Bathroom fitters and their customers want a wall-mounted shower body spray: a small outlet, fed by a separate valve, that plays fine, distinct jets on the back or thighs. Bathers differ in height, so each must be able to re-aim it by hand, up, down and sideways, and it must then stay where it is put. It belongs with square taps and trims, so its head and its wall plate are square, in polished nickel. It is a premium product: looks and long service come before the lowest cost.

Water is often hard and gritty. Scale must come off the jets by hand with nothing taken apart, and grit must be caught before it reaches them. The fitter screws the spray into an elbow already set in the wall, with one ordinary spanner. Elbows sit at uneven depths, yet the plate must close against the tile and hide the hole.

The maker is a brass bathroom-fittings firm. It can pay for heavy tooling for one metal piece only, and assembles by hand.

| Item | Target or limit |
|---|---|
| Yearly volume | 20,000 |
| Head and wall plate | square, each 55 mm at most |
| Reach from the tile, at any aim | 65 mm at most |
| Mass | 0.5 kg at most |
| Aim | at least 15° every way |
| Push at the head's edge to re-aim, for life | 45 N at most; holds its own weight |
| Flow, at any supply pressure | 6.8 L/min at most |
| Jet speed at 3 bar supply | 6 to 10 m/s |
| Supply | up to 8.6 bar, 5 to 70 °C |
| Knock | 200 N towards the wall on a head corner, no damage |
| Wall elbow | female 1/2-14 NPT, mouth 7 to 12 mm behind the tile face |
| Hole in the tile | up to 35 mm |

The designer's answer:

**What the water and the wall ask**

I start with the flow, since it sets the jets. A fixed restrictor that passes 6.8 L/min at 8.6 bar passes only 6.8 × √(3/8.6) = 4.0 L/min at 3 bar, and the jets go limp. So I buy a regulator cartridge rated 6.1 L/min, whose rubber ring closes its passages as the pressure rises.

With 1 mm jets, 6.1 L/min leaves nine of them at 14 m/s, which stings, and twenty-five at 5.2 m/s, which is too soft. Sixteen give 8.1 m/s. They stand four by four at 9 mm pitch.

The elbow's depth varies by 5 mm. A plate fixed to the body would need 5/1.814 = 2.8 turns of adjustment from a taper thread, which must end up tight. So the body screws in until it seals, and the plate slides along it on a round barrel.

**Aiming**

A hinge aims in one plane. Two hinges in series would do, but each needs a water seal that turns. A ball does it with one seal, and lets the head spin square to the plate.

The ball's size sets the neck's. Around an 18 mm ball come the nut's 18.6 mm bore, an M22 thread and a 27 mm body. A 24 mm ball would turn more smoothly, but the same walls make the neck 33 mm, with 1 mm a side in a 35 mm hole. The barrel does enter that hole, and holes are seldom true, so 18 mm it is.

The ball needs a spring to hold its aim and a seal to keep the water in. I make both from one greased EPDM seat behind the ball; a steel spring with a separate seal would be two pieces for the same work. Ahead of the ball an acetal bearing ring takes the thrust, and a nut screws in to squeeze the stack. The ball sinks 0.45 mm into rubber 4.7 mm thick, or 9.5%. I estimate 42 N from that, still to be tested. Sinking it 0.8 mm would give about 70 N, too stiff to re-aim once the grease is gone. The nut's collar stands 0.5 mm off the body, so it can be set by feel and later follow wear. An M2.5 set screw locks it.

The nut's mouth is a cone on which the stem lies at 20°, so metal makes the stop. At that tilt the edge of the ball's tail reaches 6.1 mm from the neck's axis, still inside the seat's 6.5 mm bore radius, so the seal is never uncovered.

The stem is the slimmest part of the load path: 10 mm with a 6 mm bore, section modulus 85 mm³. Tipped fully towards the pushed corner, the head puts the 200 N about 41 mm from the pivot, and some 37.5 mm from the stem where it bears on the mouth. That is 7.5 N m, or 88 MPa, against a yield of around 200 MPa for the brass.

**A head that can be rubbed clean**

Holes drilled straight in brass would scale up and need picking. I put a neoprene mat behind the face, with sixteen soft nozzles that stand 1.6 mm proud. A thumb bends them and the scale cracks off. Eight studs on the mat's back rest on the cover, so that the thumb can't push the nozzles inwards.

The head is 50 mm square and 10 mm thick. A round cover closes it from behind on an M46 × 0.75 thread, which leaves no screw heads on show. The cover stops on a metal shoulder, so the mat's rim is always squeezed from 2.1 to 1.7 mm, or 19%, however hard the cover is driven. The wall beside the thread relief is 1.9 mm at the middle of each side.

The stem screws into the cover up to a collar, with a 1.5 mm O-ring squeezed 20%. The collar is 14.8 mm across, so that the nut, 15.2 mm at its narrowest, can pass over it.

**Neck, plate and wall**

The body has 25 mm spanner flats ahead of the plate, so the whole spray goes in and out with one spanner. Behind them is the plain 27 mm barrel. The plate carries a 2 mm O-ring that grips it, and foam at its back that stands 0.5 mm proud. At 35 kPa the foam's 386 mm² pushes back with 14 N; I expect the O-ring to hold about twice that, to be tested.

Grit stops at a bought screen, whose rubber rim springs into a groove in the inlet and shuts the regulator in ahead of it. Its mesh has 0.6 mm openings; at 1.1 mm it would pass grains that can block a 1 mm jet. The finer mesh clogs sooner, and cleaning it means unscrewing the spray.

**Making 20,000 a year**

The one heavy tool goes to the head shell. Its pocket is 12.6 cm³ of a 25 cm³ block, so I forge it in CW617N brass with the pocket formed, then mill and turn. A casting would risk pores that show through polished nickel. The plate loses only a third of its block, mostly as a bore, so it is sawn from 50 mm square bar and needs no dies.

Body, nut, ball and cover are turned from bar, with reliefs where male threads end at a shoulder. The ball is finished as a sphere in one pass and its key socket is broached. Mat and seat are compression moulded, the bearing ring is injection moulded, and the foam is cut with a steel-rule die. O-rings, regulator, screen and set screw are bought.

**Putting it together**

The mat goes into the shell, its rim is greased, and the cover is screwed down on it with sealant in the thread. Bearing ring and nut pass over the ball's stem, the O-ring goes on, and the stem is screwed into the cover with a hexagon key and thread lock. The greased seat is laid in its well in the body, and the nut is screwed in until 6 to 9 N at the head's edge tilts it. Then come the set screw, regulator and screen. The plate, with its O-ring and foam, slides on last from the thread's end.

**Check against the brief**

- Head and plate: met, 50 mm square.
- Reach: met. It is greatest with the elbow 7 mm deep, only 10 mm of thread engaged and the head fully tipped: about 59 mm at a corner.
- Mass: met, about 0.43 kg, from some 50 cm³ of brass at 8.45 g/cm³ plus rubber.
- Aim: met, 20° every way. The tipped head's corner stays over 10 mm clear of the plate.
- Holding its weight: met as set. The head asks about 0.18 kg × 9.81 × 0.02 m = 0.035 N m; 6 N at 25 mm is 0.15 N m.
- Push for life: met by estimate, still to be tested. With the nut set at 10 to 15 N and all grease gone, I estimate up to 39 N from the middle, but about 65 N to push back from full tilt. So the nut is set two-fifths looser, at 6 to 9 N, which makes these 23 N and 65 × 0.6 = 39 N. Whether the seat then seals, up to 8.6 bar with the jets plugged, and a dry ball still moves at 45 N, is to be tested.
- Flow: met on the regulator's rating, 6.1 L/min; to be tested up to 8.6 bar.
- Jet speed: met by calculation, 8.1 m/s at the rated flow; to be tested at 3 bar.
- Supply: met at the inlet, not yet shown past the regulator. The inlet takes 8.6 bar: its thinnest wall, 1.4 mm at the screen groove, sees about 5 MPa. Past the regulator the open jets keep the water near 0.4 bar. With all sixteen blocked, full pressure would reach the mat's rim, which isn't made for it. Water that gets past it can weep out round the nozzles, which does no harm, or back through the cover's thread. So the sealant there is a grade rated for 10 bar on a 46 mm thread, and is to be tested at 8.6 bar with the jets plugged. The ball seat must pass the same test: its 42 N over some 75 mm² is 0.56 MPa, less than the water's 0.86 MPa, so it seals only if the water presses the rubber tighter. If it leaks, the seat needs a lip that the water pushes against the ball.
- Temperature: to be tested, above all the neoprene's ageing in hot water.
- Knock: to be tested. The stem's stress is fine, but with the head against its stop the nut's mouth acts as a fulcrum: 8.1 N m over 10.5 mm pushes the ball sideways with about 0.8 kN, against the bearing ring and the nut. A straight 200 N push lands on the rubber seat.
- Elbow: met from 7 to 12 mm with 10 to 13.6 mm of thread engaged. An elbow flush with the tile isn't served, since the plate would run off the barrel.
- Hole: met. The foam's 38 mm bore leaves 1.5 mm a side round a 35 mm hole. Deep grout lines need a bead of silicone.
- Volume: the processes suit 20,000 a year; cost is not worked out.

**Still open**

The tests named above are still to be done. Two of them hold up release:
- cover and ball seat at 8.6 bar with the jets plugged
- push on a dry ball

design.py (build123d, millimetres) builds the pieces and their assembly, and ends with product, the parts list, where each made piece names the folder of its shop programs. Its other words: bodies: what moves as one, the first standing still; joins: how the copies of a body hold; joints: a tree, each at 0 in the pose drawn; holds_by: the pair that keeps a setting, or hand, or load; stops: copies that meet at the end of a range; order: each copy with the way it comes from, and how far; show: about six seconds of the product at work; stands: false if it is held, hung or bolted down; mounted: what a wall, door or bench holds; comes_out: pulls right out; yearly: how many are made in a year; spec: the ratings, loads, sizes and flows of such a product; turn: leaves its place by turning.

FILE: design.py
"""Square swivel body spray. Each piece is built about z, which points along the jets."""
from math import cos, radians, sqrt, tan

from build123d import *


# Head shell
SIDE, HEAD_T, EDGE_R = 50, 10, 0.5
JETS, JET_PITCH, JET_HOLE, JET_BREAK = 4, 9, 4, 0.15
FACE_T, POCKET_D = 2.3, 44  # face wall and water pocket
COVER_D = 46  # round seam in the back of the head
COVER_PITCH, COVER_T, COVER_RELIEF = 0.75, 6, 1.2  # M46 x 0.75 ring thread, six turns, run down to a shoulder with thread sealant rated for 10 bar
BREAK, LEAD, RELIEF_OVER = 0.3, 0.5, 0.2  # edge break, thread start, inside relief over the thread
DRILL_POINT = 0.3  # of the diameter, at 118 degrees

# Nozzle mat
NOZZLE_D, TIP_D, TIP_R, PROUD, JET_D = 3.9, 3.4, 0.6, 1.6, 1
MAT_D, MAT_T, JET_ENTRY = 43.8, 1.2, 2.2  # sheet and mouth of each tapered bore
RIM_W, RIM_TAPER, RIM_SQUEEZE = 1, 0.2, 0.4  # low sealing rim, greased, with its crest outside the corner holes
STUD_D, STUD_DRAFT = 3, 5  # studs that stand on the cover
RIM_GAP = HEAD_T - FACE_T - COVER_T  # from the shell's floor to the cover's land

# Back cover
BOSS_D, BOSS_H, PORT_D = 18, 2, 13  # port for the stem and its O-ring
DISH_D, DISH_H = 41, 1  # water chamber inside the land that presses the mat's rim
PIN_D, PIN_DEPTH, PIN_SPAN = 3, 2.5, 34  # holes for a pin spanner, left and right of the neck

# Stations along the neck, from the front of the escutcheon
HEAD_AT, SEAM_AT, NUT_END, SCREW_AT = 25, 11.5, 18, 2.6
PIVOT_AT, FLOOR_AT, BODY_END = 9.5, 0, -14.5  # ball centre, socket floor and end of the barrel
TAKE_UP = 0.5  # the open seam: the nut is set for 6 to 9 N at the head's edge, and can follow wear by this much
NUT_AT = SEAM_AT + TAKE_UP

# Ball and stem
TILT = 20
BALL_D, BALL_TAIL, STEM_D, STEM_FILLET, STEM_BORE = 18, 8.3, 10, 1.2, 6
COLLAR_D, COLLAR_T, FLARE, KEY_AF, KEY_DEPTH = 14.8, 0.6, 1.8, 5.1, 6  # flared collar, and socket for a 5 mm ISO 2936 key
STEM_THREAD, STEM_PITCH = 12, 1  # M12 x 1, over four turns, run down to the collar
CORD, GLAND_W, GLAND_DEPTH, STEM_RING = 1.5, 2.2, 1.2, 10.5  # O-rings, drawn free and squeezed 20% in their glands
COLLAR_Z = HEAD_AT - BOSS_H - PIVOT_AT
FLARE_Z = COLLAR_Z - COLLAR_T - FLARE
STEM_END = HEAD_AT + COVER_T - DISH_H - PIVOT_AT

# Ball seat and bearing ring, both fitted with silicone grease
SEAT_D, SEAT_BORE, SEAT_H, SEAT_SQUEEZE = 18.4, 13, 6.65, 0.45  # 60 Shore A, presses with about 42 N
WELL_H = 1  # a well in the socket's floor centres the seat
RING_D, RING_BORE, RING_H, RING_Z = 18.4, 15.4, 3, 3.2  # RING_Z: ahead of the ball's centre
GATE_FLAT = 0.4  # keeps the ring's gate scar off the nut's bore

# Ball nut
NECK_D, NUT_ROUND = 27, 1.5
NUT_THREAD, NUT_PITCH, NUT_THREAD_L, NUT_RELIEF = 22, 0.75, 6.3, 1.5  # M22 x 0.75 ring thread, over five turns
NOSE_D, NOSE_GAP, NUT_BORE = 20.9, TAKE_UP + 0.1, 18.6  # nose that the set screw locks, tightened to 0.1 N m
FLATS_AF, FLATS_L = 24, 4.5  # spanner flats
NUT_H = NUT_END - NUT_AT
NUT_LEAD = (NUT_THREAD - NOSE_D) / 2
NOSE_L = NUT_AT - FLOOR_AT - NOSE_GAP
NUT_SHOULDER = PIVOT_AT + RING_Z + RING_H - NUT_AT

# Inlet body, for an elbow 1/4 to 1/2 inch behind the tile face: the plate's O-ring then stays on plain barrel, behind set screw and flats
SCREW_D, SCREW_L, SCREW_DIP, SCREW_SINK = 2.5, 3, 35, 2.8  # the set screw points 35 degrees below level
SOCKET_D, SOCKET_THREAD_L, WATERWAY = NUT_THREAD - NUT_PITCH, 5.2, 11
BODY_AF, BODY_FLATS_L = 25, 11  # spanner flats ahead of the plate: the spray goes into the wall whole
BARREL_TIP_D, BARREL_LEAD = 25.8, 1.2  # lead-in for the plate's O-ring
NPT_D, NPT_PITCH, NPT_L, NPT_TAPER = 21.34, 1.814, 13.6, 1 / 16  # 1/2-14 NPT male, ASME B1.20.1
NPT_TIP_D, NPT_RELIEF, NPT_RELIEF_D, NPT_LEAD = 20.72, 2.8, 18.2, 1.5
INSERT_D, REGULATOR_D, REGULATOR_H, REGULATOR_RING = 14, 13.8, 5.5, 11.5  # cartridge with its O-ring
SCREEN_D, SCREEN_H, SCREEN_LIP = 15, 2.5, 1  # the screen's rubber rim springs into a groove behind a lip
SOCKET_L = SEAM_AT - FLOOR_AT
BARREL_L = SEAM_AT - BODY_END
BODY_L = BARREL_L + NPT_RELIEF + NPT_L
INSERT_DEPTH = REGULATOR_H + SCREEN_H + SCREEN_LIP

# Bought parts
SCREW_KEY, SCREW_KEY_DEPTH = 1.3, 1
SLOTS, SLOT_D = 6, 1.2  # the regulator's passages, as its rubber ring leaves them at 3 bar
SCREEN_RIM, MESH_T, MESH_D, MESH_PITCH, MESH_ROWS = 1.5, 0.5, 0.6, 0.9, 9

# Escutcheon
PLATE_T, PLATE_BORE = 6.5, NECK_D + 0.3
GRIP_AT, GRIP_RING, GRIP_CORD, GRIP_W, GRIP_DEPTH = -2.5, 26.5, 2, 2.7, 1.6  # O-ring that grips the barrel, fitted dry and squeezed 20%
RECESS_D, RECESS_H, GASKET_D, GASKET_BORE, GASKET_T = 44.5, 1.5, 44, 38, 2  # closed-cell foam, ASTM D1056 2A1: squeezed a quarter by 14 N at most

UP = (Align.CENTER, Align.CENTER, Align.MIN)
DOWN = (Align.CENTER, Align.CENTER, Align.MAX)


def rim(part, d, z):
    """The circular edge of diameter d at height z."""
    circles = part.edges().filter_by(GeomType.CIRCLE)
    return [e for e in circles if abs(2 * e.radius - d) < 0.01 and abs(e.arc_center.Z - z) < 0.01]


def mouth_d(z):
    """Diameter of the nut's mouth at its height z: the cone on which the stem lies at full tilt."""
    return STEM_D / cos(radians(TILT)) + 2 * (NUT_AT + z - PIVOT_AT) * tan(radians(TILT))


def npt_d(length):
    """Major diameter of the pipe thread at this length from its tip."""
    return NPT_TIP_D + length * NPT_TAPER


def jet_grid():
    return GridLocations(JET_PITCH, JET_PITCH, JETS, JETS)


def beyond_flats(af):
    """What two spanner flats take off the neck."""
    with BuildSketch() as caps:
        Circle(NECK_D)
        Rectangle(2 * NECK_D, af, mode=Mode.SUBTRACT)
    return caps.sketch


def make_head_shell():
    with BuildPart() as shell:
        Box(SIDE, SIDE, HEAD_T, align=UP)
        fillet(shell.edges(), EDGE_R)
        Cylinder(POCKET_D / 2, HEAD_T - FACE_T, align=UP, mode=Mode.SUBTRACT)
        Cylinder(COVER_D / 2, COVER_T, align=UP, mode=Mode.SUBTRACT)
        with Locations((0, 0, COVER_T)):
            Cylinder((COVER_D + RELIEF_OVER) / 2, COVER_RELIEF, align=DOWN, mode=Mode.SUBTRACT)
        with Locations((0, 0, HEAD_T)), jet_grid():
            CounterSinkHole(JET_HOLE / 2, JET_HOLE / 2 + JET_BREAK, FACE_T, 90)
    return shell.part


def make_nozzle_mat():
    tip, crest = FACE_T + PROUD, -RIM_GAP - RIM_SQUEEZE
    with BuildPart() as nozzle:
        Cone(NOZZLE_D / 2, TIP_D / 2, tip, align=UP)
        fillet(rim(nozzle, TIP_D, tip), TIP_R)
    with BuildPart() as mat:
        with BuildSketch(Plane.XZ):
            r = MAT_D / 2
            Polygon((0, 0), (0, -MAT_T), (r - RIM_W, -MAT_T), (r - RIM_W + RIM_TAPER, crest), (r - RIM_TAPER, crest), (r, 0), align=None)
        revolve(axis=Axis.Z)
        with jet_grid():
            add(nozzle.part)
        # Studs between the nozzles; the middle is left clear for the inflow
        with BuildSketch(Plane.XY.offset(-MAT_T)):
            with GridLocations(JET_PITCH, JET_PITCH, JETS - 1, JETS - 1):
                Circle(STUD_D / 2)
            Circle(STEM_BORE / 2, mode=Mode.SUBTRACT)
        extrude(amount=MAT_T - RIM_GAP - DISH_H, taper=STUD_DRAFT)
        with Locations((0, 0, -MAT_T)), jet_grid():
            Cone(JET_ENTRY / 2, JET_D / 2, MAT_T + tip, align=UP, mode=Mode.SUBTRACT)
    return mat.part


def make_back_cover():
    with BuildPart() as cover:
        Cylinder(COVER_D / 2, COVER_T, align=UP)
        Cylinder(BOSS_D / 2, BOSS_H, align=DOWN)
        chamfer(rim(cover, COVER_D, 0) + rim(cover, COVER_D, COVER_T) + rim(cover, BOSS_D, -BOSS_H), LEAD)
        fillet(rim(cover, BOSS_D, 0), EDGE_R)
        with Locations(Plane.XY.offset(-BOSS_H).reverse()):
            CounterBoreHole(STEM_THREAD / 2, PORT_D / 2, GLAND_W)
        chamfer(rim(cover, PORT_D, -BOSS_H), BREAK)
        with Locations((0, 0, COVER_T)):
            Cylinder(DISH_D / 2, DISH_H, align=DOWN, mode=Mode.SUBTRACT)
        with PolarLocations(PIN_SPAN / 2, 2):
            Cylinder(PIN_D / 2, PIN_DEPTH, align=UP, mode=Mode.SUBTRACT)
    return cover.part


def make_ball():
    with BuildPart() as ball:
        Sphere(BALL_D / 2)
        split(bisect_by=Plane.XY.offset(-BALL_TAIL))
        Cylinder(STEM_D / 2, COLLAR_Z, align=UP)
        with Locations((0, 0, FLARE_Z)):
            Cone(STEM_D / 2, COLLAR_D / 2, FLARE, align=UP)
        with Locations((0, 0, COLLAR_Z)):
            Cylinder(COLLAR_D / 2, COLLAR_T, align=DOWN)
            Cylinder(PORT_D / 2 - GLAND_DEPTH, GLAND_W, align=UP)
        with Locations((0, 0, STEM_END)):
            Cylinder(STEM_THREAD / 2, STEM_END - COLLAR_Z - GLAND_W, align=DOWN)
        fillet(rim(ball, STEM_D, sqrt(BALL_D**2 - STEM_D**2) / 2) + rim(ball, STEM_D, FLARE_Z), STEM_FILLET)
        chamfer(rim(ball, STEM_THREAD, STEM_END), LEAD)
        with Locations((0, 0, KEY_DEPTH - BALL_TAIL)):
            Cylinder(STEM_BORE / 2, STEM_END + BALL_TAIL, align=UP, mode=Mode.SUBTRACT)
            Cone(0, STEM_BORE / 2, DRILL_POINT * STEM_BORE, align=DOWN, mode=Mode.SUBTRACT)
        with BuildSketch(Plane.XY.offset(-BALL_TAIL)):
            RegularPolygon(KEY_AF / 2, 6, major_radius=False)
        extrude(amount=KEY_DEPTH, mode=Mode.SUBTRACT)
    return ball.part


def make_bearing_ring():
    with BuildPart() as ring:
        Cylinder(RING_D / 2, RING_H, align=UP)
        Hole(RING_BORE / 2)
        with Locations((0, 0, -RING_Z)):
            Sphere(BALL_D / 2, mode=Mode.SUBTRACT)
        chamfer(rim(ring, RING_D, RING_H), BREAK)
        split(bisect_by=Plane.YZ.offset(RING_D / 2 - GATE_FLAT), keep=Keep.BOTTOM)
    return ring.part


def make_ball_seat():
    """Drawn free: the ball stands SEAT_SQUEEZE deeper than its cup."""
    with BuildPart() as seat:
        Cylinder(SEAT_D / 2, SEAT_H, align=UP)
        Hole(SEAT_BORE / 2)
        with Locations((0, 0, PIVOT_AT - FLOOR_AT + WELL_H + SEAT_SQUEEZE)):
            Sphere(BALL_D / 2, mode=Mode.SUBTRACT)
        fillet(rim(seat, SEAT_D, 0), EDGE_R)
    return seat.part


def make_ball_nut():
    with BuildPart() as nut:
        Cylinder(NECK_D / 2, NUT_H, align=UP)
        Cylinder(NOSE_D / 2, NOSE_L, align=DOWN)
        with Locations((0, 0, NUT_LEAD - NUT_THREAD_L)):
            Cylinder(NUT_THREAD / 2, NUT_THREAD_L - NUT_LEAD - NUT_RELIEF, align=UP)
            Cone(NOSE_D / 2, NUT_THREAD / 2, NUT_LEAD, align=DOWN)
        fillet(rim(nut, NECK_D, NUT_H), NUT_ROUND)
        chamfer(rim(nut, NECK_D, 0) + rim(nut, NOSE_D, -NOSE_L), BREAK)
        with Locations((0, 0, NUT_SHOULDER)):
            Cylinder(NUT_BORE / 2, NUT_SHOULDER + NOSE_L, align=DOWN, mode=Mode.SUBTRACT)
            Cone(mouth_d(NUT_SHOULDER) / 2, mouth_d(NUT_H) / 2, NUT_H - NUT_SHOULDER, align=UP, mode=Mode.SUBTRACT)
        chamfer(rim(nut, NUT_BORE, -NOSE_L) + rim(nut, mouth_d(NUT_H), NUT_H), BREAK)
        with BuildSketch(Plane.XY.offset(NUT_H)):
            add(beyond_flats(FLATS_AF))
        extrude(amount=-FLATS_L, mode=Mode.SUBTRACT)
    return nut.part


def screw_plane():
    """On the nut's nose, in the body's coordinates, with z out along the set screw."""
    out = Vector(-1, 0, 0).rotate(Axis.Z, SCREW_DIP)
    return Plane(origin=out * NOSE_D / 2 + (0, 0, SCREW_AT - SEAM_AT), x_dir=(0, 0, 1), z_dir=out)


def make_inlet_body():
    with BuildPart() as body:
        Cylinder(NECK_D / 2, BARREL_L - BARREL_LEAD, align=DOWN)
        with Locations((0, 0, -BARREL_L)):
            Cone(BARREL_TIP_D / 2, NECK_D / 2, BARREL_LEAD, align=UP)
            Cylinder(NPT_RELIEF_D / 2, NPT_RELIEF, align=DOWN)
        with Locations((0, 0, -BODY_L)):
            Cone(NPT_TIP_D / 2, npt_d(NPT_L) / 2, NPT_L, align=UP)
            Cylinder(INSERT_D / 2, INSERT_DEPTH, align=UP, mode=Mode.SUBTRACT)
        with Locations((0, 0, SCREEN_LIP + SCREEN_H - BODY_L)):
            Cylinder(SCREEN_D / 2, SCREEN_H, align=DOWN, mode=Mode.SUBTRACT)
            Cone(SCREEN_D / 2, INSERT_D / 2, SCREEN_D - INSERT_D, align=UP, mode=Mode.SUBTRACT)
        Hole(WATERWAY / 2)
        Cylinder(NUT_BORE / 2, SOCKET_L + WELL_H, align=DOWN, mode=Mode.SUBTRACT)
        Cylinder(SOCKET_D / 2, SOCKET_L, align=DOWN, mode=Mode.SUBTRACT)
        Cylinder(NUT_THREAD / 2, SOCKET_THREAD_L, align=DOWN, mode=Mode.SUBTRACT)
        with Locations((0, 0, -SOCKET_THREAD_L)):
            Cylinder((NUT_THREAD + RELIEF_OVER) / 2, NUT_RELIEF, align=DOWN, mode=Mode.SUBTRACT)
        chamfer(rim(body, NECK_D, 0) + rim(body, INSERT_D, -BODY_L), BREAK)
        chamfer(rim(body, NPT_TIP_D, -BODY_L), NPT_LEAD)
        with BuildSketch():
            add(beyond_flats(BODY_AF))
        extrude(amount=-BODY_FLATS_L, mode=Mode.SUBTRACT)
        with Locations(screw_plane().offset((NECK_D - NOSE_D) / 2)):
            CounterSinkHole(SCREW_D / 2, SCREW_SINK / 2, NECK_D / 4, 90)
    return body.part


def make_escutcheon():
    with BuildPart() as plate:
        Box(SIDE, SIDE, PLATE_T, align=UP)
        fillet(plate.edges().filter_by(lambda e: e.center().Z > 0), EDGE_R)
        Hole(PLATE_BORE / 2)
        Cylinder(RECESS_D / 2, RECESS_H, align=UP, mode=Mode.SUBTRACT)
        with Locations((0, 0, PLATE_T + GRIP_AT)):
            Cylinder(NECK_D / 2 + GRIP_DEPTH, GRIP_W, mode=Mode.SUBTRACT)
        chamfer(rim(plate, PLATE_BORE, PLATE_T) + rim(plate, PLATE_BORE, RECESS_H), BREAK)
    return plate.part


def make_wall_gasket():
    with BuildPart() as gasket:
        Cylinder(GASKET_D / 2, GASKET_T, align=UP)
        Hole(GASKET_BORE / 2)
    return gasket.part


def make_o_ring(bore, cord=CORD):
    with BuildPart() as ring:
        Torus((bore + cord) / 2, cord / 2)
    return ring.part


def make_set_screw():
    """ISO 4026, flat point."""
    with BuildPart() as screw:
        Cylinder(SCREW_D / 2, SCREW_L, align=DOWN)
        chamfer(rim(screw, SCREW_D, -SCREW_L), BREAK)
        with BuildSketch():
            RegularPolygon(SCREW_KEY / 2, 6, major_radius=False)
        extrude(amount=-SCREW_KEY_DEPTH, mode=Mode.SUBTRACT)
    return screw.part


def make_flow_regulator():
    with BuildPart() as regulator:
        Cylinder(REGULATOR_D / 2, REGULATOR_H, align=UP)
        with BuildSketch(Plane.XY.offset(REGULATOR_H / 2)):
            Circle(INSERT_D / 2)
            Circle(INSERT_D / 2 - GLAND_DEPTH, mode=Mode.SUBTRACT)
        extrude(amount=GLAND_W / 2, both=True, mode=Mode.SUBTRACT)
        with PolarLocations(INSERT_D / 4, SLOTS):
            Hole(SLOT_D / 2)
    return regulator.part


def make_inlet_screen():
    with BuildPart() as screen:
        Cylinder(SCREEN_D / 2, SCREEN_H, align=UP)
        with Locations((0, 0, MESH_T)):
            Cylinder(SCREEN_D / 2 - SCREEN_RIM, SCREEN_H, align=UP, mode=Mode.SUBTRACT)
        with GridLocations(MESH_PITCH, MESH_PITCH, MESH_ROWS, MESH_ROWS):
            Hole(MESH_D / 2)
    return screen.part


def at(station):
    """A place on the axis of the neck, with z along the jets."""
    return Location((0, -station, SIDE / 2), (90, 0, 0))


def point(station, x=0, up=0):
    return [x, -station, SIDE / 2 + up]


def thread(male, d, pitch, z0, z1):
    return {"male": male, "d": d, "pitch": pitch, "from": [0, 0, z0], "to": [0, 0, z1]}


INLET_AT = SEAM_AT - BODY_L

if __name__ == "__main__":
    assembly = Compound(children=[
        at(SEAM_AT) * make_inlet_body(),  # Inlet body-1
        at(-PLATE_T) * make_escutcheon(),  # Escutcheon-1
        at(GRIP_AT) * make_o_ring(GRIP_RING, GRIP_CORD),  # Grip O-ring-1
        at(RECESS_H - PLATE_T - GASKET_T) * make_wall_gasket(),  # Wall gasket-1
        at(INLET_AT + SCREEN_LIP) * make_inlet_screen(),  # Inlet screen-1
        at(INLET_AT + INSERT_DEPTH - REGULATOR_H) * make_flow_regulator(),  # Flow regulator-1
        at(INLET_AT + INSERT_DEPTH - REGULATOR_H / 2) * make_o_ring(REGULATOR_RING),  # Regulator O-ring-1
        at(FLOOR_AT - WELL_H) * make_ball_seat(),  # Ball seat-1
        at(PIVOT_AT + RING_Z) * make_bearing_ring(),  # Bearing ring-1
        at(NUT_AT) * make_ball_nut(),  # Ball nut-1
        at(SEAM_AT) * screw_plane().offset(SCREW_L).location * make_set_screw(),  # Set screw-1
        at(PIVOT_AT) * make_ball(),  # Ball-1
        at(HEAD_AT - BOSS_H + GLAND_W / 2) * make_o_ring(STEM_RING),  # Stem O-ring-1
        at(HEAD_AT) * make_back_cover(),  # Back cover-1
        at(HEAD_AT + HEAD_T - FACE_T) * make_nozzle_mat(),  # Nozzle mat-1
        at(HEAD_AT) * make_head_shell(),  # Head shell-1
    ])

FRONT, BACK = [0, -1, 0], [0, 1, 0]
NICKEL = "polished nickel"

product = {
    "name": "Square swivel shower body spray",
    "yearly": 20000,
    "pieces": {
        "Head shell": {"folder": "head_shell", "material": "brass CW617N", "finish": NICKEL,
                       "threads": [thread(False, COVER_D, COVER_PITCH, 0, COVER_T - COVER_RELIEF)]},
        "Nozzle mat": {"folder": "nozzle_mat", "material": "rubber CR", "finish": "#b4b4b2 rubber"},
        "Back cover": {"folder": "back_cover", "material": "brass CW617N", "finish": NICKEL,
                       "threads": [thread(True, COVER_D, COVER_PITCH, 0, COVER_T),
                                   thread(False, STEM_THREAD, STEM_PITCH, GLAND_W - BOSS_H, COVER_T - DISH_H)]},
        "Ball": {"folder": "ball", "material": "brass CW617N", "finish": NICKEL,
                 "threads": [thread(True, STEM_THREAD, STEM_PITCH, COLLAR_Z + GLAND_W, STEM_END)]},
        "Bearing ring": {"folder": "bearing_ring", "material": "acetal (POM)", "finish": "white plastic"},
        "Ball seat": {"folder": "ball_seat", "material": "rubber EPDM", "finish": "black rubber"},
        "Ball nut": {"folder": "ball_nut", "material": "brass CW617N", "finish": NICKEL,
                     "threads": [thread(True, NUT_THREAD, NUT_PITCH, -NUT_THREAD_L, -NUT_RELIEF)]},
        "Inlet body": {"folder": "inlet_body", "material": "brass CW617N", "finish": NICKEL,
                       "threads": [thread(False, NUT_THREAD, NUT_PITCH, 0, -SOCKET_THREAD_L),
                                   thread(True, NPT_D, NPT_PITCH, -BODY_L, NPT_L - BODY_L)]},  # tapered 1:16, listed by its pipe's diameter
        "Escutcheon": {"folder": "escutcheon", "material": "brass CW617N", "finish": NICKEL},
        "Wall gasket": {"folder": "wall_gasket", "material": "foam", "finish": "grey foam"},
        "Set screw": {"bought": "ISO4026 M2.5x3", "material": "stainless steel 304", "finish": "stainless steel"},
        "Stem O-ring": {"bought": "ORING 10.5x1.5", "material": "rubber EPDM"},
        "Grip O-ring": {"bought": "ORING 26.5x2", "material": "rubber EPDM"},
        "Regulator O-ring": {"bought": "ORING 11.5x1.5", "material": "rubber EPDM"},
        "Flow regulator": {"bought": "flow regulator cartridge 13.8 x 5.5 for a 14 bore, 6.1 L/min", "material": "acetal (POM)", "finish": "blue plastic", "grams": 1},
        "Inlet screen": {"bought": "strainer washer 15 x 2.5, stainless mesh with 0.6 mm openings in a rubber rim", "material": "rubber EPDM", "finish": "black rubber", "grams": 0.4},
    },
    "bodies": {
        "frame": ["Inlet body-1"],
        "plate": ["Escutcheon-1", "Grip O-ring-1", "Wall gasket-1"],
        "head": ["Ball-1", "Stem O-ring-1", "Back cover-1", "Nozzle mat-1", "Head shell-1"],
    },

    "joins": [
        ["Inlet screen-1", "Inlet body-1", "snap"],
        ["Wall gasket-1", "Escutcheon-1", "glue"],  # the foam's own adhesive backing
        ["Ball-1", "Back cover-1", "glue"],
        ["Back cover-1", "Head shell-1", "glue"],
    ],

    "joints": [
        # Tilt and lean together stay within one cone of TILT, the spin has no end, and the bearing ring adds its friction to the seat's
        {"name": "swivel", "type": "ball", "on": "frame", "moves": "head", "at": point(PIVOT_AT), "axis": FRONT,
         "range": {"tilt": [-TILT, TILT], "lean": [-TILT, TILT], "turn": [-180, 180]}, "holds_by": ["Ball seat-1", "Ball-1"]},
        # Once fitted, the wall ends the way back; in the last 7 mm forward the plate hangs loose on the stem
        {"name": "plate", "type": "turn-slide", "on": "frame", "moves": "plate", "at": point(GRIP_AT), "axis": BACK,
         "range": {"slide": [-HEAD_AT, -INLET_AT], "turn": [-180, 180]}, "comes_out": True, "holds_by": ["Grip O-ring-1", "Inlet body-1"]},
    ],
    "stops": [{"joint": f"swivel.{way}", "at": end, "between": ["Ball-1", "Ball nut-1"]} for way in ("tilt", "lean") for end in (-TILT, TILT)]
    + [{"joint": "plate.slide", "at": -HEAD_AT, "between": ["Escutcheon-1", "Head shell-1"]}],
    # Threaded pieces are screwed in along these straight moves, and the regulator comes with its O-ring on
    "order": [
        {"group": "head", "steps": [
            {"put": ["Head shell-1"]},
            {"put": ["Nozzle mat-1"], "from": BACK, "travel": 20},
            {"put": ["Back cover-1"], "from": BACK, "travel": 15}]},
        {"group": "swivel", "steps": [
            {"put": ["Ball-1"]},
            {"put": ["Bearing ring-1"], "from": FRONT, "travel": 25},
            {"put": ["Ball nut-1"], "from": FRONT, "travel": 35},
            {"put": ["Stem O-ring-1"], "from": FRONT, "travel": 12},
            {"put": ["@head"], "from": FRONT, "travel": 15}]},
        {"group": "regulator", "steps": [
            {"put": ["Flow regulator-1"]},
            {"put": ["Regulator O-ring-1"], "from": BACK, "travel": 10}]},
        {"group": "plate", "steps": [
            {"put": ["Escutcheon-1"]},
            {"put": ["Grip O-ring-1"], "from": BACK, "travel": 10},
            {"put": ["Wall gasket-1"], "from": BACK, "travel": 10}]},
        {"put": ["Inlet body-1"]},
        {"put": ["Ball seat-1"], "from": FRONT, "travel": 15},
        {"put": ["@swivel"], "from": FRONT, "travel": 20},
        {"put": ["Set screw-1"], "from": list((at(0) * screw_plane().location).z_axis.direction), "travel": 10},
        {"put": ["@regulator"], "from": BACK, "travel": 15},
        {"put": ["Inlet screen-1"], "from": BACK, "travel": 10},
        {"put": ["@plate"], "from": BACK, "travel": 35},
    ],
    "show": [
        {"move": {"swivel.tilt": TILT}, "seconds": 1},
        {"move": {"swivel.tilt": -TILT}, "seconds": 1.3},
        {"move": {"swivel.tilt": 0, "swivel.lean": TILT}, "seconds": 1},
        {"move": {"swivel.lean": -TILT}, "seconds": 1.3},
        {"move": {"swivel.lean": 0, "swivel.turn": 45}, "seconds": 1},
        {"move": {"swivel.turn": 0}, "seconds": 0.8},
    ],
    "stands": False,
    "mounted": ["Inlet body-1"],
    "spec": {
        "size": [SIDE, HEAD_AT + HEAD_T + PROUD - INLET_AT, SIDE],
        "mates": [["Inlet body-1", "1/2 NPT"]],
        "celsius": [5, 70],
        "loads": [{"in": "Inlet body-1", "bar": 8.6},
                  {"on": "Head shell-1", "newtons": 200, "way": BACK, "at": point(HEAD_AT + HEAD_T, SIDE / 2 - 1, SIDE / 2 - 1)}],
        # 8.6 bar is the highest supply; past the regulator the water runs at about 0.4 bar, and leaves by all sixteen jets
        "flows": [{"of": "water", "bar": 8.6, "in": point(INLET_AT + LEAD / 2), "bore": MESH_D,
                   "out": point(HEAD_AT + HEAD_T + PROUD / 2, JET_PITCH / 2, JET_PITCH / 2)}],
    },
}
